We want a wheeled spraying robot for contractors who wash down walls in car parks, plant rooms and new buildings. One person walks it in, plugs in a garden hose (mains water, 4 bar) and lets it wash. It has a driven base, a column that lifts the arm, and a six-axis arm holding a shop-bought cordless pressure-washer gun. We're a start-up and need the first units with users soon, then 40 a year. It's a mid-priced machine: cost matters, but a breakdown on site matters more.

It has to get through a clear 900 mm doorway, with a base no longer than 1 m and nothing above 1.7 m when folded. Aim for 130 kg. It should clear 60 mm of rubble, take 1 in 6 ramps folded, spray on floors that fall 1 in 20, and travel at 0.9 m/s. The gun must work up to 1.7 m above the floor. The arm carries 5 kg, tool included, on an ISO 9409-1-50-4-M6 flange so users can swap tools. Run it on 48 V, since that's what our chargers give, with two hours of work per charge. It gets wet all day: IP54 for the electrics. One button must stop water and motion, and a dead robot must still roll away by hand.

We have sheet-metal work, welding, CNC turning and milling, and a paint line in house. Nearby suppliers do castings of all kinds, extrusion, forging, moulding, printing, spinning, rubber and circuit boards.

The designer's answer:

## What the wall and the ramp ask for

I size with 154 kg: my estimate of the machine plus 5 kg on the arm.

- **Ramp, 1 in 6:** 154 × 9.81 × 0.164 = 248 N along the slope.
- **Knock at 0.9 m/s:** 154 × 0.9² / 2 = 62 J. If the stop takes 20 mm, that is 3.1 kN on average.
- **Shoulder, arm stretched:** 5 kg at 0.85 m, upper arm 5.9 kg at 0.19, forearm 2.6 at 0.6 and wrist 2.2 at 0.78 give 8.65 kg m, or 85 N m.
- **Lift:** carriage, arm and load are about 26 kg, or 255 N.

Water will get behind any slot that a moving arm needs, so whatever lies there must drain and not rust.

## Choices that set the layout

| Question | Chosen | Rejected, and why |
|---|---|---|
| Driving | Four driven fixed wheels, skid-steered | Two driven wheels and castors: if the driven pair carries half the weight, the ramp needs friction of 0.33 instead of 0.17, and small castors catch on rubble |
| Lifting | Ball screw with a braked servo | Belt and counterweight: another 26 kg on a machine that is already too heavy |
| Arm | Own joints on the 48 V bus | Complete bought arm: quicker to first units, but usually near 20 kg against about 15 here, hung ahead of the column |
| Joint sizes | Large in J1 to J3, small in J4 to J6 | One size: bought parts alone add 1.4 kg a wrist joint, 3 × 1.4 × 0.75 × 9.81 = 31 N m, so the shoulder needs 116 N m against 102 rated |
| Column | Aluminium extrusion | Same section in steel: 30 kg instead of 10.3 (4,180 mm² × 916 mm) |

The arm is the main schedule risk. Three identical cartridges in each joint size, tested on the bench, limit it.

## A base that grips, turns and stops

Tyres of 330 mm stand on a 456 wheelbase and 644 track. Each wheel has 30 N m rated and 40 peak, so four give 4 × 30 / 0.165 = 727 N. Turning on the spot is harder. At friction 0.8 the scrub moment is 0.8 × 1,511 × 0.228 = 276 N m, or 35 N m a wheel. That is above rated and below peak, so such turns must be short.

Two 6005 bearings in a separate housing carry each axle. The gearmotor's hollow shaft floats on a key, so little but torque reaches the gearbox. The front brakes alone hold 2 × 30 / 0.165 = 364 N.

The frame is 30 × 30 × 3 steel tube. The bumper's stays clamp the nose cover to a backing bar, which bears on two horns welded to the front cross tube.

## Lifting without a falling arm

A 20 × 10 screw hangs from two angular-contact bearings; its lower bearing floats 1.5 mm each way. The servo gives 700 N rated against 255 N. Since the screw can run back, the servo has a brake. Rail seats, shoulders and both spine ends are milled in one set-up, so the screw stands parallel to the rails.

Travel is 666 mm between the buffers, with the shoulder between 499 and 1,165 high. Two webs reach through slots to the arm, with brushes behind. What passes the brushes runs over the foot plate and out across the deck.

## Six joints in two sizes

| Axis | Needed, static | Rated / peak |
|---|---|---|
| J1, J2 | 85 N m | 102 / 150 N m |
| J3 | (5 × 0.475 + 2.6 × 0.22 + 2.2 × 0.4) × 9.81 = 38 N m | 102 / 150 N m |
| J4 | 5 × 9.81 × 0.118 = 5.8 N m at the flange, plus about 1 for the wrist | 11 / 28 N m |
| J5, J6 | Less than J4 for a load near the flange | 11 / 28 N m |

Each joint has a frameless motor, a 100:1 strain-wave gear, a crossed-roller bearing and a brake. The brakes hold 200 N m in the large joints and 40 in the small ones. Sixteen radial M4 screws hold each large mouth, and two dowels key it.

## How the pieces are made at 40 a year

| Pieces | Material | Process and what it asks |
|---|---|---|
| Frame, floor pan, axle plates, horns | S235 | Sawn or laser-cut, pan bent; welded and coated together, threads masked |
| Side panels | S235, 2.5 mm | Laser, bent flanges; corner notches filled with sealant |
| Deck, nose, tail | DC01, 2 mm | Laser, nose and tail bent; relief slots at the tabs |
| Bumper | S235 | Bent tube |
| Axles, hubs | C45 | Turned, keyed, zinc plated |
| Rim halves | 5052 | Spun; rounded bends |
| Spine | 6063-T6 | Extruded; screw ports in the section |
| Carriage, webs, arm plate | 6061-T6 | Milled from plate and bar |
| Hood | 5052, 2 mm | Laser, bent or rolled; front and sides welded |
| Joint housings, elbow | A356 | Sand-cast round one core: 280 castings from four patterns; 2 mm stock in the bores |
| Link tubes | 6061-T6 | Drawn tube, bored ends |
| Output flanges; gear cases, sleeves, bells | 7075-T6; 6061-T6 | Turned; mating fits in one chucking where they must run true |
| Joint caps | PA12 | Nylon powder printing, no tools |
| Gaskets; bands | EPDM sponge; silicone | Cut from sheet; cut from sleeve |

Tyres, gearmotors, guides, screw, gears, motors, bearings, battery, drivers, scanner, water valve and gun are bought.

## Power, wires and water

A 48 V, 30 Ah pack feeds the drives through two contactors in series. The stop button shuts off water and pump at once and lets the drives ramp down. After 0.8 s it drops both contactors and the arm's auxiliary rail, and all brakes close.

The arm's cable climbs the column and crosses a 16-link chain to a plug in the arm's foot. From there a harness runs from board to board through the hollow joints. The 8 mm hose stays outside, so that no leak starts inside the joints. The price is range: with the gun on, J5 is held to 90° each way from the folded position, and J1, J4 and J6 to 45°.

## Building and opening it

Weld and coat the frame; fit drivers, axles, electronics, panels, wheels and deck. Add spine, rails, screw, servo and carriage, then lower the hood. Bench-built joints go on from the foot outward, and their caps close last, once the leads are plugged. Battery, nose, tail and the hood's back finish it.

For service, the hood's back exposes servo and cables. With tail cover, hatch, battery plug and clamp off, the battery slides out.

## Check against the brief

- **Doorway, 900 mm:** to be tested. The base is 774 wide over the tyres' whiskers, without the skirts it still needs. Folded, the gun reaches about 0.6 m to one side, so J5 must first turn it forward.
- **Base length, 1 m:** to be checked with the tyre guards on. Without them it is 830 mm, which leaves them 170.
- **Height, 1.7 m:** met, 1,527 mm over the top screws.
- **Mass, 130 kg:** missed, about 149 kg by estimate. The steel base is the first place to save. Its frame, floor pan, panels, deck and covers are about 36 kg of steel and must be redrawn in aluminium, which sheds about 24 kg at the same thickness. That would leave 125 kg, so thicker parts and the tyre guards may take back only 5. Whether they do, and how far a lighter base lowers the tipping angles, have to be worked out.
- **Rubble, 60 mm:** met under the drain valves, with 78 mm; to be checked under the tyre guards, which must keep 60 with the tyres loaded.
- **Ramp, 1 in 6:** drive and brakes meet 248 N. Folded, it tips at about 21° by estimate; to be tested.
- **Spraying on 1 in 20 (2.9°):** to be tested. Lift up and arm out, it tips at about 14°, so the tilt sensor stops it at 5°. Speed is then 0.2 m/s.
- **Speed, 0.9 m/s:** met folded and on the level, where the wheels allow 2π × 0.165 = 1.04 m/s. On slopes or unfolded it keeps to 0.2 m/s. At 1 m/s the knock rises to 154 / 2 / 0.02 = 3.9 kN, about where the bumper folds. Midway between its stays it bends for good from 4 × 235 × 906 / 304 = 2.8 kN, less than the 3.1 kN at 0.9 m/s, so its tube needs a thicker wall.
- **Gun at 1.7 m:** to be tested with the hose on. The bare flange reaches 1,165 + 725 + 90 = 1,980 mm.
- **5 kg on the ISO flange:** met for a load near the flange. Bolt circle, pilot, dowel and rim match the standard. The rim is turned down to 63 mm over the last 6.5 mm, since tools that centre on it wouldn't fit over 70. J4's rating holds if the load's centre lies within about 85 mm of the flange.
- **48 V:** met for the robot, missed for the gun, which runs on its own 21 V battery that the 48 V charger can't fill. A 48-to-21 V converter on the robot's supply must take that battery's place, which also ends the swapping; its leads and its share of the 720 W have to be worked out.
- **Two hours:** missed as drawn: the gun's own battery weighs only 420 g, so I expect it to need swapping within that time. With the gun on the robot's supply it is to be tested; 1,440 Wh allows the two 720 W on average.
- **Mains water, 4 bar:** the valve is rated at 10 bar; hose and gun inlet are to be tested.
- **IP54:** to be tested.
- **One stop button:** provided, to be tested.
- **Rolling by hand:** a pull handle lifts all four wheel brakes without current; effort to be tested. The lift stays locked.
- **Forty a year, middle price:** processes suit the volume; not costed, which must be done before release.
- **First units soon:** not shown; suppliers' lead times and the arm's bench tests have to be put into a schedule.
- **Breakdowns on site:** not shown. The lives of the gears, bearings, ball screw and the leads that twist in the joints have to be worked out, then proved in a long wet run.

Other trade-offs: there is no suspension, so uneven floors rely on the tyres. The bumper ends at the tyres' inner edges, so the front tyres stand almost uncovered. They can run over a foot, and so can the rear ones: guards ahead of the front pair and behind the rear pair must reach down to the 60 mm left for rubble and stand far enough off the tread that a toe under them isn't caught. Beside and between the tyres the doorway leaves only (900 − 774) / 2 = 63 mm a side for that, so rubber skirts must hang almost to the floor there; both are to be tested with a shoe. How they are carried has to be worked out: the tyres' whiskers leave only 7 mm to the side panels, and a front guard more than 43 mm off the tread stands ahead of the bumper and takes the knock first. The hood shades the antenna toward the front, so the range there is to be tested, and the antenna must move to the hood's top if the link drops.

The model that follows still lacks the tyre guards with their skirts, the gun's converter, the aluminium base and the stronger bumper. All four hold up its release.

design.py (build123d, millimetres) builds the pieces and their assembly, and ends with product, the parts list, where each made piece names the folder of its shop programs. Its other words: bodies: what moves as one, the first standing still; joins: how the copies of a body hold; joints: a tree, each at 0 in the pose drawn; stops: copies that meet at the end of a range; loops: pins that close a linkage; couples: gears, screws, belts and cables; rolls: how it runs on the floor; cables: drawn only; order: each copy with the way it comes from, and how far; show: about six seconds of the product at work; along: threaded on before the wire is fixed; bends: pressed aside as the other moves; yearly: how many are made in a year; spec: the ratings, loads, sizes and flows of such a product; drives: what moves each axis; tools: tool points with their payload. Part 1 of 5:

FILE: design.py
"""Spraying robot: a four-wheel skid-steer base, a lift column, and a six-axis arm that holds a cordless washer gun."""

import math
from itertools import accumulate
from types import SimpleNamespace

from build123d import *


# ---------------------------------------------------------------- sizes: base
HALF_WIDTH, DECK, DECK_END, NOSE_END, CREASE, LIP = 250, 360, 233, 370, 230, 165
FLOOR, FLOOR_END = 85, 305
COVER_T, PANEL_T, PANEL_FLANGE, COVER_HALF = 2, 2.5, 30, 247
COVER_SCREW_X, SLOPE_SCREWS, FRONT_SCREWS = 234, (50, 133), (174, 218)
TUBE, TUBE_WALL, FRAME_TOP, PAD_T, PLATE_T = 30, 3, 350, 8, 6
PLATE_X = HALF_WIDTH - PANEL_T
RAIL_X = PLATE_X - PLATE_T - TUBE / 2
FLOOR_TOP = FLOOR + PANEL_T
LOWER_CROSS, DECK_SCREW_Y, DECK_SCREW_PAIR, COLUMN_CROSS = 285, 212, 24, (0, 190)
DECK_OPENING, COLUMN_PAD_T, COLUMN_FOAM = (125, -12, 202), 12, 3  # half width, front and back
TAB_HALF, TAB_END, SEAM_FOAM, SQUEEZE, DRAIN_D = HALF_WIDTH - PANEL_FLANGE - 0.5, 223, 2, 0.7, 6  # the end covers lap under the deck
RELIEF, CHIN, CHIN_ANGLE, CHIN_FOAM = (10, 2.2), 18, 54, 5  # their relief slots, from the deck's edge, and their lap under the skirts
TAB_TOP = DECK - COVER_T - SQUEEZE * SEAM_FOAM
AXLE_Y, TYRE_R, TYRE_HALF, LUG, LUGS = 228, 165, 57, 13, 15
VENT_D, VENT_LENGTH, VENTS_R = 1.5, 8, (136, 145)  # the rubber whiskers on each lug's shoulder
BEAD_R, RIM_R, RIM_HALF, RIM_T, RIM_BEND, RIM_PILOT = 76.2, 88, 50, 3, 6, 40  # 6 inch bead seat
AXLE_D, AXLE_ENDS, GEARBOX, WHEEL_MID = 25, (-80.5, 78.5), (-81, -6), 74.5  # from the axle plate's outer face
WHEEL_BEARINGS, HUB_FACE, SPACER_T, KEY_LENGTH, KEYS_AT = (-3, 33), 49, 4, 25, (-44, 63)
HUB_NECK, HUB_SEAL, END_FLOAT, CLIP_GROOVE = 40, (52, 7), 0.2, (23.9, 1.3)  # the groove takes a DIN 471 circlip
OUTPUT_GEAR = (30, 22)  # radius and half width of the gear on the hollow shaft, between the gearbox's own bearings
RELEASE_LEVER, RELEASE_LEVER_T = (93, 165), 4  # the eye of a wheel brake's hand release, above the axle and along the motor
BUMPER_D, BUMPER_Y, BUMPER_Z, BUMPER_HALF, BUMPER_ANGLE, BUMPER_R = 25, -424, 191, 230, 42, 50
BUMPER_LEG = 42  # short enough to keep 10 mm off the tyres' lugs
BUMPER_WALL, STAY_X, STAY_D, STAY_LENGTH, BACKING_T, HORN_T = 2.5, 152, 20, 46, 8, 8
SCANNER_Y, SCANNER_Z, SCANNER_WINDOW, BRACKET_OPENING = -305, 283, (72, 129), (37, 139)
BATTERY, BATTERY_LEDGE, BATTERY_Y, STRAP_Y, STRAP_X, STRAP_PLAY = (220, 330, 148), (50, 22), 125, (30, 200), 125, 1
STRAP_TOP, BATTERY_BACK = BATTERY[2] + STRAP_PLAY, BATTERY_Y + BATTERY[1] / 2
BATTERY_STOP, CLAMP_LUG, CLAMP_BAR, CLAMP_X, CLAMP_Z, CLAMP_FOAM = (160, 6, 30), (20, 12, 40), (270, 8, 40), 123, 26, 5
TRAY, TRAY_Y, TRAY_T, TRAY_POSTS = (290, 190), -168, 5, (8, 75)
POWER_BOARD, POWER_BOARD_AT, BOARD_T, BOARD_POST = (120, 84), (45, -45), 1.6, 8
POWER_PLUGS = {"bus": (13, 30), "return": (-40, 28), "logic": (41, 27), "charge": (-50, 2), "right wheels": (-50, -21), "left wheels": (48, 2),
               "converter": (48, -21), "lift": (-27, -30), "arm": (31, -30), "controller": (-23, -7)}

# ---------------------------------------------------------------- sizes: column and lift
HOOD_HALF, HOOD_FRONT, HOOD_BACK, HOOD_TOP, HOOD_T, HOOD_BEVEL, HOOD_R, HOOD_SEAM = 143, -37, 222, 1525, 2, 18, 130, 1
WINDOW_HALF, WINDOW, NAME_PLATE, HOOD_PLAY = 101, (402, 1286), 66, 0.5
STRIP_X, STRIP_T, STRIP_SCREWS, STRIP_ENDS = 90, 3, (420, 837, 1267), (385, 1289)
STRIP_GROOVE = (6, 0.9, 0.3)  # from the strip's edge, width and depth
STRIP_PROPS = (630, 1050)  # posts that only back the outer strips
DUST_HALF, DUST_T, BAR_HALF, BAR_T = 63, 1.5, 14, 5
BRUSH_BACK, BRUSH_TIP, BRISTLES_T = 4, 78, 1.2
SPINE_HALF, SPINE_GAP, SPINE_Y, SPINE_Z, END_PLATE_T = 100, 31, (23, 83), (374, 1290), 12
FOOT_HALF, WEEP_Y, GUTTER, GUTTER_X, CUP_DRAIN = 135, (50, 185), (8, 4), 21, 4
CABLE_WINDOW, ENTRY, ENTRY_HOLES, ENTRY_Y, ENTRY_PITCH = (112, 36), (147, 58, 17), (130, 32), 134, (7.5, 16)  # the cut-out of a 24-pole industrial plug
# The cables that pass it, with their diameters, in a zigzag from -x to +x
ENTRY_CABLES = {"Start button": 4, "right release": 5, "Network socket": 5, "Stop button": 5, "Antenna": 3, "Brake release button": 4, "upper switch": 4, "valve": 4,
                "servo": 7, "lower switch": 4, "servo encoder": 5, "left release": 5, "arm": 6.5}
RAIL_SHOULDER, LOWER_SEAT, LOWER_FLOAT, PLATE_DOWEL, DOWEL_SLOT = 3, SPINE_Z[0] - 2, 1.5, (95.5, 54), 1
GUIDE_X, GUIDE_HALF, GUIDE_Z, GUIDE_PITCH, BLOCK_Z = 50, 10, (390, 1270), 60, 45  # 20 mm profile rails
SCREW_Y, SCREW_LEAD, NUT_R, BUFFER, SERVO_Z = 28, 10, 18, 40, 1382
CARRIAGE_HALF, CARRIAGE_Y, WEB_X, WEB_HALF, WEB_SCREWS = (74, 85), (-22, -7), 69, (5, 50), (-40, -16, 16, 40)
ARM_PLATE_HALF, ARM_PLATE_Y, LIFT = (80, 68), (-65, -50), 753
CHAIN_X, CHAIN_Y, CHAIN_Z, CHAIN, CHAIN_PITCH, CHAIN_END, CHAIN_CHEEK = 194, -31, 805, (60, 28), 46, 40, 3
CHAIN_BEND, CHAIN_SLACK, BRACKET_T = 50, 2, 5
VALVE_BODY, VALVE_AT = (26, 44, 28), (190, 420)  # the water valve, low on the hood
CHAIN_TURNS = [0] * 9 + [45] * 4 + [0] * 4  # at each pin, from the carriage on
HOOD_INSIDE = HOOD_FRONT + HOOD_T
PLATE_FRONT = HOOD_INSIDE + STRIP_T + DUST_T + BAR_T
HEAD_TOP = SPINE_Z[1] + END_PLATE_T
LIFT_RANGE = [SPINE_Z[0] + BUFFER + CARRIAGE_HALF[1] - LIFT, SPINE_Z[1] - BUFFER - CARRIAGE_HALF[1] - LIFT]

# ---------------------------------------------------------------- sizes: arm
UPPER_ARM, FOREARM, UPPER_TUBE_D, FORE_TUBE_D, LINK_WALL = 375, 350, 85, 70, 3
FOOT_R, FOOT_HEIGHT, FOOT_BOLT_R, FOOT_SEAT, FOOT_POCKET, GLAND_ANGLE = 68, 89.5, 59, 28, 14, -22
ELBOW_OFFSET, ELBOW_RISE, ELBOW_WALL, LONG_BRANCH = 64.5, 64, 4.5, 71.5
UPPER_COLLAR, FORE_COLLAR, LAP, GLUE_LINE, ELBOW_NECK = 12, 3, 22, 0.08, 7
SEAT_WALL, LINK_PIN = 2.6, (4, 8)  # a link tube's wall where its ends are bored, and the pin that clocks each end
ELBOW_SPIGOT = FORE_TUBE_D / 2 - SEAT_WALL - GLUE_LINE
GAP, SPIGOT_PLAY, GASKET, CAP_WALL, RATIO = 0.5, 0.02, 1.4, 2.5, 100  # spigots are g6 in H7, and are gauged
MOUTH_PIN, MOUTH_SLOT = (5, 10), 8.5  # two dowels key each large spigot in slots of its mouth
PILOT_GRIP = 0.003  # the four pilots between a gear's two splines are k5 in H6 and have no play, for the splines must run true within 0.02
POSE = (188, 8, -97, 13, 3, 168)  # each joint's turn from its output flange's mark
# Joints: z runs from the housing's output face to the cap
LARGE = SimpleNamespace(
    r=52, axis=60, branch=64.5, branch_r=50.5, blend=4, seam=99, slant=15, end=132, cap_round=10, inner_r=48, bore_r=49, mouth_r=47,
    spigot=10.5, socket=10.8, band=10, radial=(16, 4, 9), register=(43.2, 2),
    pocket=(38, -3), output_seal=(90, 98, 4), bearing=(5, 20), bearing_r=(10, 36), module=(45.75, 12, 25), ledge=(27, 36),
    hub=(15, 8, 6, 30), boss=(20, 7), gear=(42, 52), gear_r=42.5, pilot=(33, 2), cup_r=31, gear_bolts=(37.5, 8, 4, 35),
    sleeve_r=41.5, sleeve_end=89, ball=(25, 37, 7), balls_at=(56, 87), stator=(21, 34.5, 66, 85), rotor_r=14, shaft_bore=8.5, tube=(15, 12.7),
    winding=(22, 31.5, 5.5), winding_gap=1.5, walls=(63, 86.5), wave_strip=(3.4, 0.7),
    rotor_seal=(25, 32, 4), tube_seal=(15, 21, 3), tube_ball=(15, 21, 4), lead_way=((30.5, 90), (36.7, 101)), notch=(31.5, 7),
    brake=(95.5, 99, 108), brake_r=30, rings=(109, 111.5, 114), ring_r=16, post_r=38, board_r=44, board_flat=36, board_hole=10,
    board_z=117, cap_post=8, core_d=2.4, lead_r=45.3, plug_rise=3)
SMALL = SimpleNamespace(
    r=35, axis=38, branch=51.5, branch_r=33.5, blend=3, seam=65, slant=16, end=94.5, cap_round=7, inner_r=31.5, bore_r=32, mouth_r=30.5,
    spigot=9, socket=10, band=8, radial=(6, 3, 7), register=(26.3, 1.5),
    pocket=(21.5, -4.5), output_seal=(58, 64, 3), bearing=(4, 14), bearing_r=(5.5, 19), module=(28.5, 6, 20), ledge=(20, 29),
    hub=(8.5, 6, 4, 25), boss=(11.5, 6), gear=(30, 36), gear_r=25, pilot=(19, 1.5), cup_r=17.8, gear_bolts=(22, 6, 3, 25),
    sleeve_r=25, sleeve_end=67, ball=(17, 26, 5), balls_at=(39, 64), stator=(12, 19, 48, 60), rotor_r=9.5, shaft_bore=5, tube=(9, 7.5),
    winding=(13.2, 17.3, 4), winding_gap=1, walls=(43, 65), wave_strip=(2.2, 0.4),
    rotor_seal=(17, 23, 3), tube_seal=(9, 13, 3), tube_ball=(9, 14, 4.5), lead_way=((15.3, 64), (20, 70.5), (29.6, 74.6)), notch=(17, 5),
    brake=(70.5, 73, 78), brake_r=18, rings=(78.3, 80.1, 82), ring_r=10, post_r=22, board_r=28.5, board_flat=23, board_hole=7,
    board_z=83, cap_post=6, core_d=1.7, lead_r=29.6, plug_rise=2)
LEAD_TURN, ENCODER_TURN, ENCODER_REACH, RING_HUB = -30, 120, 5.5, (2, 2.6)
SHAFT_NOSE, CUP_PILOT, PILOT_RELIEF, SEAL_AT, SEAL_BOSS, TUBE_STOP, WINDING_ROUND, WAVES, WAVE_FREE = 3.5, 4, 0.3, 0.8, 2, 1.5, 2, 3, 2.4

# ---------------------------------------------------------------- sizes: tool
FLANGE_LENGTH, WEDGE, WEDGE_R, WEDGE_ANGLE = 37.5, 22, 36, 18
PORT_Z, PORT_TURNS, FLANGE_SEAM = -22.5, (135, 45), -31
PORT_PITCHES, SPOT_FACE = (0.5, 0.75), (13, 1)  # M8 x 0.5 for the IEC 61076-2-104 panel socket, M8 x 0.75 for the button
BOOT_Z, BOOT_TURN, BOOT_LENGTH = 15, 45, 20  # the tool plug's lead leaves sideways
GRIP_HALF, GRIP_GAP, CHEEK_T, GRIP_BASE, GRIP_TONGUE, GRIP_NOSE, GRIP_SCREWS = 35, 34, 5, 14, 55, (143, 158), (47, 150.5)
BARREL_AT, BARREL_ANGLE = (8, 66), 29

# ---------------------------------------------------------------- features
X, Y, Z = Vector(1, 0, 0), Vector(0, 1, 0), Vector(0, 0, 1)
SIDES = (1, -1)
PITCH = {2: 0.4, 3: 0.5, 4: 0.7, 5: 0.8, 6: 1, 8: 1.25, 12: 1.5}
CLEAR = {2: 2.4, 3: 3.4, 4: 4.5, 5: 5.5, 6: 6.6, 8: 9}
CLINCH = {4: (5.4, 7.9), 5: (6.4, 8.7)}  # a clinch nut's hole and body
FLIP = Rot(180, 0, 0)
FEATURES = []  # the turned profiles and the hole table of the pieces built so far


def facing(way, points):
    """Places whose z points out of a face."""
    return [Plane(tuple(p), z_dir=way).location for p in points]


def ring(r, count, z, way=1, start=0):
    turns = [math.radians(start + 360 * k / count) for k in range(count)]
    return facing(Z * way, [(r * math.cos(t), r * math.sin(t), z) for t in turns])


def around(r, count, z):
    """Radial places, evenly round the z axis."""
    return [Rot(0, 0, 360 * (k + 0.5) / count) * Pos(r, 0, z) * Rot(0, 90, 0) for k in range(count)]


def within(frames, places):
    return [frame * place for frame in frames for place in places]


def sunk(places, depth):
    return [place * Pos(0, 0, -depth) for place in places]


def far_side(places, depth):
    """Places that point out of the other face."""
    return within(sunk(places, depth), [FLIP])


def outline(plane, *corners):
    """A closed sketch. A corner's third number is its chamfer or, if negative, its radius."""
    with BuildSketch(plane) as sketch:
        Polygon(*[c[:2] for c in corners], align=None)
        for u, v, size in (c for c in corners if len(c) > 2):
            corner = sketch.vertices().sort_by_distance((u, v))[0]
            chamfer(corner, size) if size > 0 else fillet(corner, -size)
    return sketch.sketch


def inset(points, by):
    """An open line of points, moved to its left."""
    ways = [(Vector(b[:2]) - Vector(a[:2])).normalized() for a, b in zip(points, points[1:])]
    lefts = [Z.cross(w) for w in (ways[0], *ways, ways[-1])]
    return [tuple(Vector(p[:2]) + (a + b) * (by / (1 + a.dot(b))))[:2] for p, a, b in zip(points, lefts, lefts[1:])]


def folded(plane, t, radius, *points):
    """The section of a bent sheet that lies to the left of the line through the points."""
    turns = [(Vector(b) - Vector(a)).cross(Vector(c) - Vector(b)).Z > 0 for a, b, c in zip(points, points[1:], points[2:])]
    right, left = list(points), inset(points, t)
    for k, leftward in enumerate(turns, 1):
        right[k], left[k] = (*right[k], -radius - t * leftward), (*left[k], -radius - t * (not leftward))
    return outline(plane, *right, *left[::-1])


def turned(*corners):
    """Revolves a half section of (r, z) about z."""
    section = outline(Plane.XZ, *corners)
    FEATURES.append({"kind": "turned", "section": section})
    revolve(section, Axis.Z)


def rod(r, z0, z1, at=Location()):
    return at * Solid.make_cylinder(r, z1 - z0, Plane((0, 0, z0)))


def sleeve(r0, r1, z0, z1):
    return rod(r1, z0, z1) - rod(r0, z0, z1)


def block(x, y, z):
    return Solid.make_box(x[1] - x[0], y[1] - y[0], z[1] - z[0], Plane((x[0], y[0], z[0])))


def cut(*shapes):
    add(list(shapes), mode=Mode.SUBTRACT)


def holes(places, profile, **entry):
    FEATURES.extend({**entry, "place": place} for place in places)
    tool = Solid.revolve(Face(Wire.make_polygon([(r, 0, -z) for r, z in [(0, profile[0][1]), *profile]])), 360, Axis.Z)
    cut(*[place * tool for place in places])


def drilled(places, d, depth, sink=0, counter=(0, 0)):
    """Through holes, with a 90 degree countersink or a counterbore (diameter, depth)."""
    mouth = [(sink / 2 + 0.3, -0.3), (d / 2, (sink - d) / 2)] if sink else [(counter[0] / 2, 0), (counter[0] / 2, counter[1]), (d / 2, counter[1])] if counter[0] else [(d / 2, 0)]
    holes(places, [*mouth, (d / 2, depth), (0, depth)], kind="drilled", d=d, depth=depth, sink=sink, counter=counter, blind=False)


def tapped(places, d, depth, blind=False, pitch=None, counter=(0, 0)):
    """Coarse threads, but M12 x 1.5, unless a pitch is given; a blind one is drilled two pitches deeper. counter: a spot face (diameter, depth)."""
    pitch = pitch or PITCH[d]
    core, floor = d - pitch, depth + 2 * pitch
    mouth = [(counter[0] / 2, 0), (counter[0] / 2, counter[1])] if counter[0] else []
    end = [(core / 2, depth), (core / 2, floor), (0, floor + 0.3 * core)] if blind else [(0, depth)]
    holes(places, [*mouth, (d / 2, counter[1]), (d / 2, depth), *end], kind="tapped", d=d, depth=depth, blind=blind, pitch=pitch, counter=counter)


def reamed(places, d, depth, blind=False):
    end = [(d / 2, depth + 0.6), (0, depth + 0.6 + 0.3 * d)] if blind else [(d / 2, depth), (0, depth)]
    holes(places, [(d / 2, 0), *end], kind="reamed", d=d, depth=depth, blind=blind)


def dowel_seats(places, d, depth):
    """For a pair of dowels: a reamed hole, and a slot that points at it and takes up the scatter of their distance."""
    hole, slot = places
    seat, width = Plane(slot.position, x_dir=slot.position - hole.position, z_dir=Plane(slot).z_dir), d + 2 * SPIGOT_PLAY
    FEATURES.append({"kind": "dowel slot", "d": width, "depth": depth, "place": seat.location})
    reamed([hole], d, depth, blind=True)
    with BuildSketch(seat) as mouth:
        SlotCenterToCenter(DOWEL_SLOT, width)
    extrude(mouth.sketch, -depth, mode=Mode.SUBTRACT)


def plain(*shapes, less=()):
    """A piece that is a few plain solids."""
    with BuildPart() as piece:
        add(list(shapes))
        if less:
            cut(*less)
    return piece.part


def hexagon(flats, z0, z1):
    with BuildSketch(Plane.XY.offset(z0)) as section:
        RegularPolygon(flats / 2, 6, major_radius=False)
    return Solid.extrude(section.sketch.face(), Z * (z1 - z0))


# ---------------------------------------------------------------- standard parts
def make_screw(name):
    """ISO 4762 cap, ISO 7380 button and ISO 10642 countersunk socket screws."""
    standard, size = name.split(" M")
    d, length = map(int, size.split("x"))
    cap, key = {2: (3.8, 1.5), 3: (5.5, 2.5), 4: (7, 3), 5: (8.5, 4), 6: (10, 5), 8: (13, 6)}[d]
    button, small_key = {3: (5.7, 2), 4: (7.6, 2.5), 5: (9.5, 3), 6: (10.5, 4)}.get(d, (0, 0))
    head, top, key = {"ISO4762": ([(cap / 2, 0), (cap / 2, d, 0.07 * d)], d, key),
                      "ISO7380": ([(button / 2, 0), (button / 2, 0.1 * d), (0.35 * button, 0.4 * d), (0.42 * d, 0.55 * d)], 0.55 * d, small_key),
                      "ISO10642": ([(1.12 * d, 0)], 0, small_key)}[standard]
    with BuildPart() as screw:
        turned((0, -length), (d / 2, -length, 0.1 * d), (d / 2, 0 if top else -0.62 * d), *head, (0, top))
        cut(hexagon(key, top - 0.45 * d, top))
    return screw.part


def make_standoff(d, length, stud):
    """Male-female hexagon standoff; its shoulder is at z = 0."""
    return plain(hexagon({3: 5.5, 4: 7, 5: 8}[d], 0, length), rod(d / 2, -stud, 0), less=[rod(d / 2, length - min(length - 1, 2.5 * d), length)])


def make_inner_ring(bore, outside, width):
    return plain(sleeve(bore / 2, bore / 2 + 0.16 * (outside - bore), 0, width))


def make_outer_ring(bore, outside, width):
    return plain(sleeve(bore / 2 + 0.16 * (outside - bore) + 0.1, outside / 2, 0, width))


def make_lip_seal(shaft, outside, width):
    """Its back is at z = 0. The rim is pressed into its bore, and the lip lies 0.1 into the shaft."""
    r, rim, section = shaft / 2, outside / 2 + 0.05, (outside - shaft) / 2
    with BuildPart() as seal:
        turned((rim, 0), (rim, width), (rim - 0.3 * section, width), (rim - 0.3 * section, 0.35 * width), (r + 0.35 * section, 0.35 * width), (r + 0.3 * section, 0.9 * width),
               (r - 0.1, 0.7 * width), (r + 0.15 * section, 0.1 * width), (rim - 0.3 * section, 0))
    return seal.part


def make_set_screw(d, length):
    """ISO 4026; its socket end is at z = 0."""
    with BuildPart() as screw:
        turned((0, -length), (d / 2, -length, 0.12 * d), (d / 2, 0), (0, 0))
        cut(hexagon(0.45 * d, -0.4 * d, 0))
    return screw.part


def make_dowel(d, length):
    with BuildPart() as pin:
        turned((0, 0), (d / 2, 0, 0.5), (d / 2, length, 0.5), (0, length))
    return pin.part


def make_clinch_nut(d):
    hole, body = CLINCH[d]
    return plain(rod(body / 2, 0, 2), rod(hole / 2, -0.9, 0), less=[rod(d / 2, -1, 2)])


def make_gland():
    return plain(rod(6, -8, 22), hexagon(15, 0, 3.5), rod(8.3, 5.5, 17), less=[rod(3.3, -8, 22)])


def ears(size):
    return facing(Z, [(0, side * (size[1] / 2 + 6), 2) for side in SIDES])


def make_unit(size, fins=0):
    """A cased electrical unit with two mounting ears."""
    w, l, h = size
    with BuildPart() as unit:
        add([block((-w / 2, w / 2), (-l / 2, l / 2), (0, h)), block((-min(w / 2, 12), min(w / 2, 12)), (-l / 2 - 12, l / 2 + 12), (0, 2))])
        if fins:
            cut(*[block((x - 2, x + 2), (-l / 2, l / 2), (h - 6, h)) for x in (w * ((k + 1) / (fins + 1) - 0.5) for k in range(fins))])
        drilled(ears(size), CLEAR[4], 2)
    return unit.part


# ---------------------------------------------------------------- base: places
BODY_LINE = [(NOSE_END, LIP), (NOSE_END, CREASE), (DECK_END, DECK), (-DECK_END, DECK), (-NOSE_END, CREASE), (-NOSE_END, LIP)]
WEB_LINE = inset(BODY_LINE, COVER_T + 2 * PANEL_T)
SLOPE_ANGLE = math.degrees(math.atan2(DECK - CREASE, NOSE_END - DECK_END))
SLOPE_LENGTH = math.hypot(DECK - CREASE, NOSE_END - DECK_END)
SLOPE = Pos(0, -NOSE_END, CREASE) * Rot(SLOPE_ANGLE, 0, 0)  # y runs up the nose, z out of it
CHIN_FACE = Pos(0, -NOSE_END, LIP) * Rot(-CHIN_ANGLE, 0, 0)  # y runs down the nose cover's chin, z toward the skirt
ENDS = [Location(), Rot(0, 0, 180)]
CORNER_TURNS = (45 + SLOPE_ANGLE / 2, SLOPE_ANGLE / 2)
FLANGE_CORNERS = [Pos(HALF_WIDTH, end * y, z) * Rot(-end * turn, 0, 0) for end in SIDES for (y, z), turn in zip(WEB_LINE[1:], CORNER_TURNS)]
WHEELS = [Plane((x * PLATE_X, y * AXLE_Y, TYRE_R), x_dir=Z, z_dir=X * x).location for y in (-1, 1) for x in (-1, 1)]
WHEEL_NAMES = ["front right wheel", "front left wheel", "rear right wheel", "rear left wheel"]


def cover_screws(x):
    return within([SLOPE], facing(Z, [(x, v, 0) for v in SLOPE_SCREWS])) + facing(-Y, [(x, -NOSE_END, z) for z in FRONT_SCREWS])


def deck_screws(x, rows=(-DECK_SCREW_Y, DECK_SCREW_PAIR - DECK_SCREW_Y, 0, DECK_SCREW_Y - DECK_SCREW_PAIR, DECK_SCREW_Y)):
    return facing(Z, [(x, y, DECK) for y in rows])


NOSE_SCREWS = cover_screws(COVER_SCREW_X) + cover_screws(-COVER_SCREW_X)
DECK_SCREWS = deck_screws(COVER_SCREW_X) + deck_screws(-COVER_SCREW_X) + deck_screws(0)[:2]
FLANGE_HOLES = sunk(cover_screws(COVER_SCREW_X) + within(ENDS[1:], cover_screws(-COVER_SCREW_X)) + deck_screws(COVER_SCREW_X), COVER_T)
PLATE_HOLES = [(-56, 50), (44, -55)]  # from the axle, toward the base's end and up
PANEL_SCREWS = facing(X, [(HALF_WIDTH, end * (AXLE_Y + y), TYRE_R + z) for end in SIDES for y, z in PLATE_HOLES])
HOUSING_BOLTS = ring(37.5, 4, 10, start=45)
WHEEL_BOLTS = ring(35, 4, WHEEL_MID + RIM_T, start=45)
RIM_SCREWS = ring(60, 6, WHEEL_MID + RIM_T, start=30)  # they hold the tyre's pressure when the wheel is off
VALVE, VALVE_HOLE = Pos(BEAD_R - RIM_T, 0, WHEEL_MID + 20) * Rot(0, -90, 0), 11.5
STAY_BOLTS = facing(Y, [(side * STAY_X, -NOSE_END + COVER_T + BACKING_T, BUMPER_Z) for side in SIDES])
BRACKET_SCREWS = within([SLOPE], facing(Z, [(side * 41, v, 0) for side in SIDES for v in (67, 128)]))
SCANNER_SCREWS = facing(-Z, [(side * 18, SCANNER_Y + 20, SCANNER_Z - 3) for side in SIDES])
TAIL_HOLES = within([SLOPE], facing(Z, [(x, 95, 0) for x in (-110, 110)]))  # isolator, charge socket
STRAP_SCREWS = facing(-Z, [(side * STRAP_X, end * 11, -PANEL_T) for side in SIDES for end in SIDES])  # from under the floor
SKIRT = (WEB_LINE[0][0] - 1.6, LIP - 2.2)
HATCH_SCREWS = facing(-Z, [(side * x, FLOOR_END - 14, FLOOR - PANEL_T) for side in SIDES for x in (150, 195)])
DRAINS = facing(-Z, [(side * 120, y, FLOOR) for side in SIDES for y in (-255, 255)])
SKIRT_FOOT = Plane((0, -FLOOR_END - 2, FLOOR), x_dir=X, z_dir=(0, FLOOR - SKIRT[1], FLOOR_END + 2 - SKIRT[0])).location  # z points out of the front skirt
SKIRT_DRAINS = within([SKIRT_FOOT], facing(Z, [(side * 60, 12, 0) for side in SIDES]))
BATTERY_SOCKET = Pos(0, (BATTERY[1] - BATTERY_LEDGE[0]) / 2, BATTERY[2] - BATTERY_LEDGE[1])
CLAMP_FACE = BATTERY_BACK + SQUEEZE * CLAMP_FOAM
CLAMP = Pos(0, CLAMP_FACE, FLOOR_TOP + CLAMP_Z) * Rot(-90, 0, 0)  # z points to the tail
CLAMP_BOLTS = facing(Z, [(side * CLAMP_X, 0, CLAMP_BAR[1]) for side in SIDES])
STRAPS = [Pos(0, y, FLOOR_TOP) for y in STRAP_Y]
TRAY_HOLES = facing(Z, [(x * (TRAY[0] / 2 - 10), y * (TRAY[1] / 2 - 10), TRAY_T) for x in SIDES for y in SIDES])
LOWER_TRAY = Pos(0, TRAY_Y, FLOOR_TOP + TRAY_POSTS[0])
UPPER_TRAY = LOWER_TRAY * Pos(0, 0, TRAY_T + TRAY_POSTS[1])
BOARD_HOLES = facing(Z, [(x * (POWER_BOARD[0] / 2 - 5), y * (POWER_BOARD[1] / 2 - 5), BOARD_T) for x in SIDES for y in SIDES])
# Electrical units: size, and where they stand
LOWER_UNITS = {"Computer": ((120, 120, 48), [(-70, 0)]), "Lift driver": ((66, 120, 35), [(35, 0)]), "Converter": ((44, 110, 30), [(102, 0)])}
UPPER_UNITS = {"Arm controller": ((90, 120, 45), [(-80, 0)]), "Contactor": ((42, 44, 50), [(5, 48), (58, 48)]), "Main fuse": ((22, 50, 24), [(104, 48)]),
               "Inertial sensor": ((24, 30, 12), [(126, -30)]), "Precharge switch": ((20, 44, 25), [(130, 42)])}
WHEEL_DRIVER, WHEEL_DRIVERS = (66, 130, 30), [Pos(side * 172, 0, FLOOR_TOP) for side in SIDES]
DRIVER_SCREWS, FLOOR_POSTS = within(WHEEL_DRIVERS, ears(WHEEL_DRIVER)), sunk(within([LOWER_TRAY], TRAY_HOLES), TRAY_T + TRAY_POSTS[0])
COLUMN_BOLTS_X = (-115, -30, 30, 115)
CHOPPER, CHOPPER_AT = (50, 70, 28), Pos(172, 130, FLOOR_TOP)
CHOPPER_SCREWS = within([CHOPPER_AT], ears(CHOPPER))


def tray_ears(units):
    return [Pos(x, y, TRAY_T) * ear for size, spots in units.values() for x, y in spots for ear in ears(size)]


# ---------------------------------------------------------------- base: pieces
def make_frame_tube(length):
    with BuildPart() as tube:
        with BuildSketch():
            RectangleRounded(TUBE, TUBE, 4)
            RectangleRounded(TUBE - 2 * TUBE_WALL, TUBE - 2 * TUBE_WALL, 1, mode=Mode.SUBTRACT)
        extrude(amount=length / 2, both=True)
    return tube.part


def make_lower_rail():
    return make_frame_tube(2 * LOWER_CROSS + TUBE)


def make_upper_rail():
    return make_frame_tube(2 * DECK_SCREW_Y + TUBE)


def make_cross_tube():
    """The holes in its top clear the tips of the column's bolts, and vent the welded frame."""
    with BuildPart() as tube:
        add(make_frame_tube(2 * RAIL_X - TUBE))
        drilled(facing(-X, [(-TUBE / 2, 0, x) for x in COLUMN_BOLTS_X]), 10, TUBE_WALL)
    return tube.part


def make_floor_pan():
    with BuildPart() as pan:
        extrude(folded(Plane.YZ, PANEL_T, PANEL_T, (-SKIRT[0], SKIRT[1]), (-FLOOR_END - 2, FLOOR), (FLOOR_END, FLOOR)), PLATE_X, both=True)
        drilled(within(STRAPS, STRAP_SCREWS), CLEAR[5], PANEL_T)
        drilled(FLOOR_POSTS + sunk(HATCH_SCREWS, PANEL_T), CLINCH[5][0], PANEL_T)
        drilled(sunk(DRIVER_SCREWS + CHOPPER_SCREWS, 2), CLINCH[4][0], PANEL_T)
        drilled(DRAINS + SKIRT_DRAINS, DRAIN_D, PANEL_T)
    return pan.part


def make_battery_hatch():
    """With this and the tail cover off, the battery's plug and clamp lie at hand, and it slides straight out through its straps."""
    under = FLOOR - PANEL_T
    with BuildPart() as hatch:
        extrude(folded(Plane.YZ, PANEL_T, PANEL_T, (FLOOR_END - 28, under), (FLOOR_END + 4, under), SKIRT), COVER_HALF, both=True)
        drilled(HATCH_SCREWS, CLEAR[5], PANEL_T)
    return hatch.part


def make_axle_plate():
    """Its origin is on the axle; x points to the base's end and y up."""
    top, bottom = FRAME_TOP - TYRE_R - 6, FLOOR_TOP - TYRE_R
    with BuildPart() as plate:
        extrude(outline(Plane.XY, (-66, bottom), (56, bottom), (56, 60), (-8, top), (-66, top)), PLATE_T / 2, both=True)
        extrude(outline(Plane.XY, (-42, 68, -8), (24, 68, -8), (-16, 142, -8), (-42, 142, -8)), PLATE_T / 2, both=True, mode=Mode.SUBTRACT)
        drilled(facing(Z, [(0, 0, PLATE_T / 2)]), 60, PLATE_T)
        drilled(sunk(HOUSING_BOLTS, 10 - PLATE_T / 2), CLEAR[6], PLATE_T)
        tapped(facing(Z, [(u, v, PLATE_T / 2) for u, v in PLATE_HOLES]), 5, PLATE_T)
    return plate.part


def make_column_pad():
    """It stands 2 proud of the deck, so that the column bears on the frame and not on its gasket."""
    half = DECK_OPENING[0] - 2
    with BuildPart() as pad:
        add(block((-half, half), (-10, 10), (0, COLUMN_PAD_T)))
        tapped(facing(Z, [(x, 0, COLUMN_PAD_T) for x in COLUMN_BOLTS_X]), 8, COLUMN_PAD_T)
    return pad.part


def make_deck_pad():
    half = DECK_SCREW_PAIR / 2
    with BuildPart() as pad:
        add(block((-half - 8, half + 8), (-10, 10), (0, PAD_T)))
        tapped(facing(Z, [(side * half, 0, PAD_T) for side in SIDES]), 5, PAD_T)
    return pad.part


def make_bumper_horn():
    """Welded on the front cross tube, it takes a knock from the backing bar into the frame; its fork clears the stay's bolt."""
    nose, foot = COVER_T + BACKING_T - NOSE_END, FLOOR_TOP + TUBE
    fork = [(nose, BUMPER_Z - 8), (nose + 11, BUMPER_Z - 8, -3), (nose + 11, BUMPER_Z + 8, -3), (nose, BUMPER_Z + 8)]
    with BuildPart() as horn:
        extrude(outline(Plane.YZ, (TUBE / 2 - LOWER_CROSS, foot), (-TUBE / 2 - LOWER_CROSS - 8, foot), (nose, BUMPER_Z - 18), *fork, (nose, BUMPER_Z + 18), (nose + 22, BUMPER_Z + 18),
                        (TUBE / 2 - LOWER_CROSS, foot + 15)), HORN_T / 2, both=True)
    return horn.part


def make_side_panel():
    """The panel at +x: a web with five flanges for the covers."""
    with BuildPart() as panel:
        extrude(outline(Plane.YZ.offset(PLATE_X), *WEB_LINE, (-FLOOR_END - 2, FLOOR), (FLOOR_END + 2, FLOOR)), PANEL_T, dir=X)
        for a, b in zip(WEB_LINE, WEB_LINE[1:]):
            along = Vector(0, *b) - Vector(0, *a)
            edge = Plane((HALF_WIDTH, *a), x_dir=X, z_dir=along)
            extrude(folded(edge, PANEL_T, PANEL_T, (0, -1), (0, 2 * PANEL_T), (-PANEL_FLANGE, 2 * PANEL_T)), along.length, dir=along)
        drilled(FLANGE_HOLES, CLINCH[5][0], PANEL_T)
        drilled(PANEL_SCREWS, CLEAR[5], PANEL_T)
        drilled(facing(X, [(HALF_WIDTH, end * AXLE_Y, TYRE_R) for end in SIDES]), 96, PANEL_T)
    return panel.part


def deck_opening(grow):
    half, front, back = DECK_OPENING
    return outline(Plane.XY.offset(DECK), *[(x * (half + grow), y, -2 - grow) for x, y in ((-1, front - grow), (1, front - grow), (1, back + grow), (-1, back + grow))])


def make_deck():
    with BuildPart() as deck:
        add(block((-COVER_HALF, COVER_HALF), (-DECK_END, DECK_END), (DECK - COVER_T, DECK)))
        extrude(deck_opening(0), COVER_T, dir=-Z, mode=Mode.SUBTRACT)
        drilled(DECK_SCREWS, CLEAR[5], COVER_T)
    return deck.part


def end_cover():
    """Between two relief slots, which lie on the side panels' flanges, its top edge is bent into a tab that laps under the deck.
    Its lower edge is bent into a chin that laps under the skirt."""
    knee, root, chin = -DECK_END - (DECK - TAB_TOP) / math.tan(math.radians(SLOPE_ANGLE)), SLOPE_LENGTH - RELIEF[0], (CHIN_FACE * Pos(0, CHIN, 0)).position
    extrude(folded(Plane.YZ, COVER_T, COVER_T, (-TAB_END, TAB_TOP), (knee, TAB_TOP), (-NOSE_END, CREASE), (-NOSE_END, LIP), (chin.Y, chin.Z)), COVER_HALF, both=True)
    for side in SIDES:
        cut(SLOPE * block(sorted((side * TAB_HALF, side * HALF_WIDTH)), (root, root + 30), (-20, 1)))
        add(SLOPE * block(sorted((side * (TAB_HALF + COVER_T), side * COVER_HALF)), (root, SLOPE_LENGTH - RELIEF[1]), (-COVER_T, 0)))
    drilled(NOSE_SCREWS, CLEAR[5], COVER_T)


def make_chin_gasket():
    """Closed-cell sponge on an end cover's chin, squeezed 30% by the skirt and the side panels' edges."""
    return plain(block((-HALF_WIDTH, HALF_WIDTH), (1.5, CHIN), (COVER_T, COVER_T + CHIN_FOAM)))


def make_relief_seal():
    """Seam sealant, struck flush in a relief slot."""
    return plain(block((-COVER_T / 2, COVER_T / 2), (-RELIEF[0], -RELIEF[1]), (-COVER_T, 0)))


def make_corner_seal():
    """Seam sealant in the notch between two flanges of a side panel."""
    r, turn = 2 * PANEL_T, 90 - SLOPE_ANGLE
    with BuildPart() as seal:
        revolve(outline(Plane.XZ.rotated((-turn / 2, 0, 0)), (0, 0), (0, r, 0.1 - r), (-PANEL_FLANGE, r), (-PANEL_FLANGE, 0)), Axis.X, turn)
    return seal.part


def make_drain_valve():
    """A duckbill, pushed in from outside: water runs out by its slit, and nothing gets in."""
    neck = DRAIN_D / 2 + 0.15
    with BuildPart() as valve:
        turned((2, -PANEL_T), (neck, -PANEL_T, 0.3), (neck, 0), (4.5, 0), (4.5, 1.5), (3, 1.5), (2, 7), (0, 7), (0, 6), (1, 6), (2, 1))
        cut(block((-1.5, 1.5), (-0.1, 0.1), (5, 7)))
    return valve.part


def make_seam_gasket():
    """Closed-cell sponge on an end cover's tab, squeezed 30% by the deck."""
    return plain(block((PANEL_FLANGE - HALF_WIDTH, HALF_WIDTH - PANEL_FLANGE), (1 - DECK_END, -TAB_END - 1), (TAB_TOP, TAB_TOP + SEAM_FOAM)))


def make_nose_cover():
    with BuildPart() as cover:
        end_cover()
        cut(SLOPE * block((-31, 31), SCANNER_WINDOW, (-COVER_T, 0)))
        drilled(BRACKET_SCREWS, CLEAR[3], COVER_T)
        drilled(sunk(STAY_BOLTS, BACKING_T), CLEAR[8], COVER_T)
    return cover.part


def make_tail_cover():
    with BuildPart() as cover:
        end_cover()
        drilled(TAIL_HOLES, 22.5, COVER_T)
    return cover.part


SHELF_ROOT = (SCANNER_Z - CREASE + COVER_T * math.cos(math.radians(SLOPE_ANGLE))) / math.sin(math.radians(SLOPE_ANGLE))


def make_scanner_gasket():
    """Closed-cell sponge behind the window. Its lip is squeezed 1.2 on the scanner's top and sides, and sheds water down the nose."""
    half, top, low, hug, brow = BRACKET_OPENING[0] - 0.3, BRACKET_OPENING[1] - 0.3, SHELF_ROOT - 6.5, 28.8, 125.5
    with BuildPart() as gasket:
        extrude(outline(Plane(SLOPE).offset(-COVER_T - 3), (-half, low), (-hug, low), (-hug, brow, -5), (hug, brow, -5), (hug, low), (half, low), (half, top), (-half, top)), 3, dir=Plane(SLOPE).z_dir)
    return gasket.part


def make_scanner_bracket():
    """A plate behind the nose, from which the scanner's shelf is lanced."""
    half, top = BRACKET_OPENING
    low, knee = ((SLOPE * Pos(0, v, -COVER_T)).position for v in (SHELF_ROOT - 12, SHELF_ROOT))
    with BuildPart() as bracket:
        add(SLOPE * block((-50, 50), (52, top + 9), (-COVER_T - 3, -COVER_T)))
        cut(SLOPE * block((-half, half), (SHELF_ROOT - 7, top), (-COVER_T - 3, -COVER_T)))
        extrude(folded(Plane.YZ, 3, 3, (SCANNER_Y + 32, SCANNER_Z), (knee.Y, knee.Z), (low.Y, low.Z)), 29, both=True)
        tapped(sunk(BRACKET_SCREWS, COVER_T), 3, 3)
        drilled(SCANNER_SCREWS, CLEAR[4], 3)
    return bracket.part


def make_scanner():
    with BuildPart() as scanner:
        with BuildSketch():
            RectangleRounded(60, 60, 7)
        extrude(amount=33)
        chamfer(scanner.edges().group_by(Axis.Z)[-1], 2)
        turned((0, 30), (19, 30), (19, 44), (18, 45), (17, 68), (18, 69), (18, 80, 2), (0, 80))
        tapped(within([Pos(0, -SCANNER_Y, 3 - SCANNER_Z)], SCANNER_SCREWS), 4, 8)
    return scanner.part


BUMPER_TIP = (BUMPER_HALF + BUMPER_LEG * math.cos(math.radians(BUMPER_ANGLE)), BUMPER_LEG * math.sin(math.radians(BUMPER_ANGLE)))


def make_bumper():
    with BuildPart() as bumper:
        with BuildLine() as path:
            FilletPolyline((-BUMPER_TIP[0], BUMPER_TIP[1]), (-BUMPER_HALF, 0), (BUMPER_HALF, 0), BUMPER_TIP, radius=BUMPER_R)
        with BuildSketch(Plane(path.line @ 0, z_dir=path.line % 0)):
            Circle(BUMPER_D / 2)
            Circle(BUMPER_D / 2 - BUMPER_WALL, mode=Mode.SUBTRACT)
        sweep()
    return bumper.part


def make_bumper_stay():
    """z runs from the nose to the bumper's middle, where the stay is coped."""
    reach = -NOSE_END - BUMPER_Y
    with BuildPart() as stay:
        turned((0, 0), (STAY_D / 2, 0, 0.5), (STAY_D / 2, STAY_LENGTH), (0, STAY_LENGTH))
        cut(rod(BUMPER_D / 2, -20, 20, Pos(0, 0, reach) * Rot(0, 90, 0)))
        tapped(facing(-Z, [(0, 0, 0)]), 8, 16, blind=True)
    return stay.part


def make_bumper_plug():
    # Its ribs, 0.5 over the tube's bore, are drawn as a plain shank
    with BuildPart() as plug:
        turned((0, -12), (10.02, -12, 1), (10.02, 0), (BUMPER_D / 2, 0), (BUMPER_D / 2, 3, -2), (0, 3))
    return plug.part


def make_backing_bar():
    """The stays clamp the nose cover to it, and it bears on the frame's two horns."""
    half = STAY_X + 20
    with BuildPart() as bar:
        add(block((-half, half), (-20, 20), (0, BACKING_T)))
        drilled(facing(Z, [(side * STAY_X, 0, BACKING_T) for side in SIDES]), CLEAR[8], BACKING_T)
    return bar.part


def make_bearing_housing():
    """Two sealed bearings, each of which takes the thrust one way, with end float between them; and a lip seal that runs on the hub's neck."""
    (first, second), width, seal_r, end = WHEEL_BEARINGS, 12, HUB_SEAL[0] / 2, HUB_FACE + 1 + HUB_SEAL[1]
    with BuildPart() as housing:
        turned((23.5, first, 0.5), (29.85, first, 0.5), (29.85, 0), (46, 0, 0.5), (46, 10, 0.5), (29, 10, -2), (29, end, 1), (seal_r, end, 0.5), (seal_r, HUB_FACE + 1), (23.5, HUB_FACE + 1, 0.5),
               (23.5, second - END_FLOAT), (20.5, second - END_FLOAT), (20.5, first + width), (23.5, first + width))
        drilled(HOUSING_BOLTS, CLEAR[6], 10)
    return housing.part


def keyway(z):
    """For a DIN 6885 key 8 x 7, 4 deep."""
    with BuildSketch(Plane((AXLE_D / 2 - 4, 0, z), x_dir=Z, z_dir=X)) as slot:
        SlotOverall(KEY_LENGTH, 8)
    return Solid.extrude(slot.sketch.face(), X * 7)


def make_key():
    return plain(keyway(0))


def make_axle():
    """Its two bearings alone locate it. The gearmotor's hollow shaft floats on the inner key, 2.8 clear of the circlip."""
    r, (start, end), (first, second), (groove, width) = AXLE_D / 2, AXLE_ENDS, WHEEL_BEARINGS, CLIP_GROOVE
    with BuildPart() as axle:
        turned((0, start), (r - 0.015, start, 1), (r - 0.015, first - width), (groove / 2, first - width), (groove / 2, first), (r + 0.003, first), (r + 0.003, first + 12), (15, first + 12),
               (15, second), (r + 0.003, second), (r + 0.003, second + 13), (r - 0.015, second + 13), (r - 0.015, end, 1), (0, end))
        cut(*[keyway(z) for z in KEYS_AT])
        tapped(facing(Z, [(0, 0, end)]), 8, 19, blind=True)
    return axle.part


def make_axle_circlip():
    bore, t = CLIP_GROOVE[0] / 2, CLIP_GROOVE[1] - 0.1
    return plain(sleeve(bore, bore + 3, 0, t), sleeve(bore, bore + 4, 0, t) & block((0, 20), (-5.5, 5.5), (0, t)),
                 less=[block((0, 20), (-1, 1), (0, t)), *[rod(1, 0, t, Pos(bore + 1.6, side * 3.2, 0)) for side in SIDES]])


def make_axle_spacer():
    with BuildPart() as spacer:
        turned((AXLE_D / 2 + 0.1, 0), (15.5, 0, 0.3), (15.5, SPACER_T, 0.3), (AXLE_D / 2 + 0.1, SPACER_T))
    return spacer.part


def make_axle_washer():
    with BuildPart() as washer:
        add(rod(17, 0, SPACER_T))
        drilled(facing(Z, [(0, 0, SPACER_T)]), CLEAR[8], SPACER_T)
    return washer.part


HUB_KEYWAY = block((0, AXLE_D / 2 + 3.3), (-4, 4), (-100, 100))


def make_wheel_hub():
    face, end, pilot = WHEEL_MID - RIM_T, AXLE_ENDS[1] + 1, RIM_PILOT / 2 - 0.15
    with BuildPart() as hub:
        turned((AXLE_D / 2, HUB_FACE, 0.5), (HUB_NECK / 2, HUB_FACE, 1), (HUB_NECK / 2, face - 10, -2), (44, face - 10, 0.5), (44, face, 0.5), (pilot, face), (pilot, end, 1), (AXLE_D / 2, end, 0.5))
        cut(HUB_KEYWAY)
        tapped(sunk(WHEEL_BOLTS, 2 * RIM_T), 8, 10)
    return hub.part


RIM_LINE = [(RIM_PILOT / 2, 0), (BEAD_R, 0), (BEAD_R, RIM_HALF - 9), (RIM_R, RIM_HALF - 3)]

def rim_half(screw_hole):
    revolve(folded(Plane.XZ, RIM_T, RIM_BEND, *RIM_LINE), Axis.Z)
    drilled(sunk(WHEEL_BOLTS, WHEEL_MID), CLEAR[8], RIM_T)
    drilled(sunk(RIM_SCREWS, WHEEL_MID), screw_hole, RIM_T)


def make_inner_rim_half():
    with BuildPart() as rim:
        rim_half(CLINCH[5][0])
    return rim.part


def make_outer_rim_half():
    with BuildPart() as rim:
        rim_half(CLEAR[5])
        drilled(far_side([Pos(0, 0, -WHEEL_MID) * VALVE], RIM_T), VALVE_HOLE, RIM_T + 0.5)
    return rim.part


def make_tyre_valve():
    # Of the inner tube only its TR13 valve is drawn, as if pressed into the rim
    r = VALVE_HOLE / 2 + 0.15
    with BuildPart() as valve:
        turned((0, -RIM_T), (r, -RIM_T, 0.5), (r, 4), (3.8, 14), (3.8, 26), (4.5, 26), (4.5, 34, 1), (0, 34))
    return valve.part


def make_tyre():
    """13 x 5.00-6 with chevron lugs; its axis is z. The beads are 2% under their seats."""
    crown, w = TYRE_R - LUG, TYRE_HALF
    wall = [(0.98 * BEAD_R, RIM_HALF - 20), (0.98 * BEAD_R, RIM_HALF - 12), (BEAD_R + 3, RIM_HALF - 7.6), (RIM_R + 0.3, RIM_HALF - 3), (RIM_R + 4, w - 6), (112, w + 1, -45),
            (135, w - 5), (crown - 6, w - 18), (crown, 18)]
    room = [(92, w - 20), (112, w - 8), (131, w - 13), (crown - 13, w - 23), (crown - 8, 16)]
    # A lug's sections: place across the tyre, turn round it, length, root and top radius
    lug_rows = [(-7, -8, 11, crown - 3, TYRE_R), (3, -7.5, 17, crown - 3, TYRE_R), (22, -0.5, 16, crown - 6, TYRE_R - 1), (42, 6.5, 16, crown - 12, TYRE_R - 5),
                (52, 9.5, 16, 129, TYRE_R - 9), (w, 11, 15, 128, TYRE_R - 14)]
    both = lambda half: [*half, *[(p[0], -p[1], *p[2:]) for p in half[::-1]]]
    with BuildPart() as lug:
        for z, turn, length, root, top in lug_rows:
            add(outline(Plane(Rot(0, 0, turn) * Pos(0, 0, z)), (root, -length / 2 - 2), (top - 0.15, 1 - length / 2), (top - 0.15, length / 2 - 1), (root, length / 2 + 2)))
        loft(ruled=True)
        add([rod(VENT_D / 2, w - 1, w + VENT_LENGTH, Rot(0, 0, lug_rows[-1][1]) * Pos(r, 0, 0)) for r in VENTS_R])
    with BuildPart() as tyre:
        revolve(outline(Plane.XZ, *both(wall), *both(room)[::-1]), Axis.Z)
        add([Rot(0, 0, 360 * (k + shift) / LUGS) * one for k in range(LUGS) for shift, one in ((0.05, lug.part), (0.55, lug.part.mirror(Plane.XY)))])
    return tyre.part


GEARBOX_HALF = (GEARBOX[1] - GEARBOX[0]) / 2
GEARBOX_HOLES = ring(37.5, 4, GEARBOX_HALF, 1, 45) + ring(37.5, 4, -GEARBOX_HALF, -1, 45)


def make_gearmotor():
    """Right-angle gearbox with motor, brake and encoder; x points up and y along the motor. The brake's release lever springs back."""
    (eye, lever), room = RELEASE_LEVER, OUTPUT_GEAR[1] + END_FLOAT / 2
    with BuildPart() as case:
        extrude(outline(Plane.XY, (-45, -48, -18), (72, -48, -10), (72, 48, -10), (-45, 48, -18)), GEARBOX_HALF, both=True)
        motor = Pos(40, 0, 0) * Rot(-90, 0, 0)
        add([block((10, 70), (40, 60), (-30, 30)), rod(29, 60, 150, motor), rod(27, 150, 180, motor), rod(22, 180, 196, motor)])
        add(block((60, eye + 7), (lever - RELEASE_LEVER_T / 2, lever + RELEASE_LEVER_T / 2), (-6, 6)))
        cut(rod(17.7, -40, 40), rod(OUTPUT_GEAR[0] + 1, -room, room), rod(1, -RELEASE_LEVER_T, RELEASE_LEVER_T, Pos(eye, lever, 0) * Rot(90, 0, 0)))
        tapped(GEARBOX_HOLES, 6, 12)
    return case.part


def make_gearmotor_sleeve():
    """The hollow shaft with its gear, whose teeth are left off"""
    (r, half), mid = OUTPUT_GEAR, sum(GEARBOX) / 2
    return plain(sleeve(AXLE_D / 2, 17.5, GEARBOX[0] - 0.5, GEARBOX[1] - 1), sleeve(AXLE_D / 2, r, mid - half, mid + half), less=[HUB_KEYWAY])


def make_battery():
    """Its only outlet is a sealed, keyed socket on the ledge at the tail end."""
    w, l, h = BATTERY
    with BuildPart() as battery:
        with BuildSketch():
            RectangleRounded(w, l, 8)
        extrude(amount=h)
        cut(block((-w / 2, w / 2), (l / 2 - BATTERY_LEDGE[0], l / 2), (h - BATTERY_LEDGE[1], h)))
        add(rod(12.5, 0, 14, BATTERY_SOCKET))
    return battery.part


def make_battery_plug():
    """A screw collar, and a lead out of each side."""
    return plain(rod(17, 0, 24), block((-26, 26), (-11, 11), (24, 44)), less=[rod(12.5, 0, 15)])


def make_battery_strap():
    """A fixed hoop that guides the battery and keeps it down; it stays screwed tight."""
    x, top = BATTERY[0] / 2 + STRAP_PLAY, STRAP_TOP
    with BuildPart() as strap:
        extrude(folded(Plane.XZ, 2, 2, (-STRAP_X - 11, 0), (-x, 0), (-x, top), (x, top), (x, 0), (STRAP_X + 11, 0)), 20, both=True)
        drilled(far_side(STRAP_SCREWS, PANEL_T + 2), CLINCH[5][0], 2)
    return strap.part


def flat_bar(size):
    add(block((-size[0] / 2, size[0] / 2), (-size[2] / 2, size[2] / 2), (0, size[1])))


def make_battery_stop():
    with BuildPart() as stop:
        flat_bar(BATTERY_STOP)
    return stop.part


def make_clamp_lug():
    """x points up from the floor."""
    width, t, height = CLAMP_LUG
    with BuildPart() as lug:
        flat_bar((height, t, width))
        tapped(facing(Z, [(CLAMP_Z - height / 2, 0, t)]), 6, t)
    return lug.part


def make_battery_clamp():
    """Bolted hard on its lugs, it presses the battery against the stop through its pad."""
    with BuildPart() as bar:
        flat_bar(CLAMP_BAR)
        drilled(CLAMP_BOLTS, CLEAR[6], CLAMP_BAR[1])
    return bar.part


def make_clamp_pad():
    """Firm sponge, squeezed 30%."""
    return plain(block((-95, 95), (-18, 18), (-CLAMP_FOAM, 0)))


def tray(units):
    with BuildSketch() as blank:
        RectangleRounded(*TRAY, 5)
    extrude(blank.sketch, TRAY_T)
    drilled(TRAY_HOLES, CLEAR[5], TRAY_T)
    tapped(sunk(tray_ears(units), 2), 4, TRAY_T)


def make_lower_tray():
    with BuildPart() as plate:
        tray(LOWER_UNITS)
    return plate.part


def make_upper_tray():
    with BuildPart() as plate:
        tray(UPPER_UNITS)
        tapped(within([Pos(*POWER_BOARD_AT, TRAY_T - BOARD_T)], BOARD_HOLES), 3, TRAY_T)
    return plate.part


def make_power_board():
    with BuildPart() as board:
        Box(*POWER_BOARD, BOARD_T, align=(Align.CENTER, Align.CENTER, Align.MIN))
        drilled(BOARD_HOLES, 3.2, BOARD_T)
    return board.part


def panel_part(*head):
    """For a 22.5 panel hole, with an M22 x 1.5 thread."""
    turned((0, -40), (9.5, -40), (9.5, -12), (11, -12), (11, 0), *head)


def make_stop_button():
    with BuildPart() as button:
        panel_part((15, 0), (15, 8, 1), (9, 8), (9, 16), (20, 18), (20, 28, -6), (0, 30))
    return button.part


def make_isolator():
    with BuildPart() as switch:
        panel_part((22, 0), (22, 6, 1), (14, 6), (14, 12), (0, 12))
        add(block((-22, 22), (-5, 5), (12, 28)))
    return switch.part


def make_charge_socket():
    with BuildPart() as socket:
        panel_part((15, 0), (15, 4), (13, 4), (13, 14, 1), (10, 14), (10, 3), (0, 3))
    return socket.part


def make_charge_cap():
    with BuildPart() as cap:
        turned((13, 4), (16, 4), (16, 17, 1), (0, 17), (0, 14), (13, 14))
    return cap.part


def make_push_button():
    with BuildPart() as button:
        panel_part((14.5, 0), (14.5, 8, 1), (11, 8), (11, 7), (0, 7))
    return button.part


def make_release_handle():
    """A spring draws it back when it is let go."""
    with BuildPart() as handle:
        panel_part((15, 0), (15, 8, 1), (5, 8), (5, 40), (0, 40))
        add(rod(8, -40, 40, Pos(0, 0, 40) * Rot(0, 90, 0)))
    return handle.part


def make_network_socket():
    """Drawn with its cap on."""
    with BuildPart() as socket:
        panel_part((15, 0), (15, 3), (13, 3), (13, 16, 1), (0, 16))
    return socket.part


def make_antenna():
    with BuildPart() as puck:
        panel_part((24, 0), (24, 15, -8), (0, 15))
    return puck.part


def make_panel_nut():
    return plain(hexagon(28, 0, 6), less=[rod(11, 0, 6)])


# ---------------------------------------------------------------- column: places
CARRIAGE = Pos(0, 0, LIFT)
SCREW_AXIS = Pos(0, SCREW_Y, 0)
GUIDE_HOLES = [GUIDE_Z[0] + 20 + GUIDE_PITCH * k for k in range(15)]
GUIDE_BOLTS = facing(-Y, [(0, -17.5, z) for z in GUIDE_HOLES])
GUIDES = [Pos(side * GUIDE_X, SPINE_Y[0], 0) for side in SIDES]
BLOCK_HOLES = facing(-Y, [(x * 16, -30, z * 18) for x in SIDES for z in SIDES])
BLOCKS = within(GUIDES, [Pos(0, 0, z * BLOCK_Z) for z in SIDES])
CARRIAGE_T = CARRIAGE_Y[1] - CARRIAGE_Y[0]
NUT_BLOCK_HOLES = facing(-Y, [(x * 20, CARRIAGE_Y[1], z * 8) for x in SIDES for z in SIDES])
NUT_BOLTS = facing(-Z, [(x * 11.75, y * 20.35, -25) for x in SIDES for y in SIDES])
WEB_BOLTS = facing(-Y, [(side * WEB_X, ARM_PLATE_Y[0], z) for side in SIDES for z in WEB_SCREWS])
SPINE_PORTS = [(side * x, y) for side in SIDES for x, y in ((37, 30), (93, 76), (38, 76), (92, 31))]
FOOT_PORTS = facing(-Z, [(x, y, SPINE_Z[0]) for x, y in SPINE_PORTS])
HEAD_PORTS = facing(Z, [(x, y, SPINE_Z[1]) for x, y in SPINE_PORTS if math.hypot(x, y - SCREW_Y) > 50])
GUSSET_T, GUSSET_SIDE, GUSSET_FOOT = 10, (420, 510, 600), (100, 150)
GUSSET_BOLTS = [p for side in SIDES for p in facing(X * side, [(side * SPINE_HALF, 55, z) for z in GUSSET_SIDE])]
GUSSET_PORTS = facing(-Z, [(side * (SPINE_HALF + GUSSET_T / 2), y, SPINE_Z[0]) for side in SIDES for y in GUSSET_FOOT])
COLUMN_BOLTS = facing(Z, [(x, y, SPINE_Z[0]) for y in COLUMN_CROSS for x in COLUMN_BOLTS_X])
BUFFERS = facing(Z, [(side * 60, -14.5, SPINE_Z[0]) for side in SIDES]) + facing(-Z, [(side * 60, -14.5, SPINE_Z[1]) for side in SIDES])
PLATE_MIDS = (SPINE_Z[0] - END_PLATE_T / 2, SPINE_Z[1] + END_PLATE_T / 2)
BAR_SCREWS = facing(-Y, [(0, PLATE_FRONT - BAR_T, z) for z in PLATE_MIDS])
HOOD_SCREWS = facing(Y, [(side * x, HOOD_BACK, z) for x, z in zip((100, 50), PLATE_MIDS) for side in SIDES])
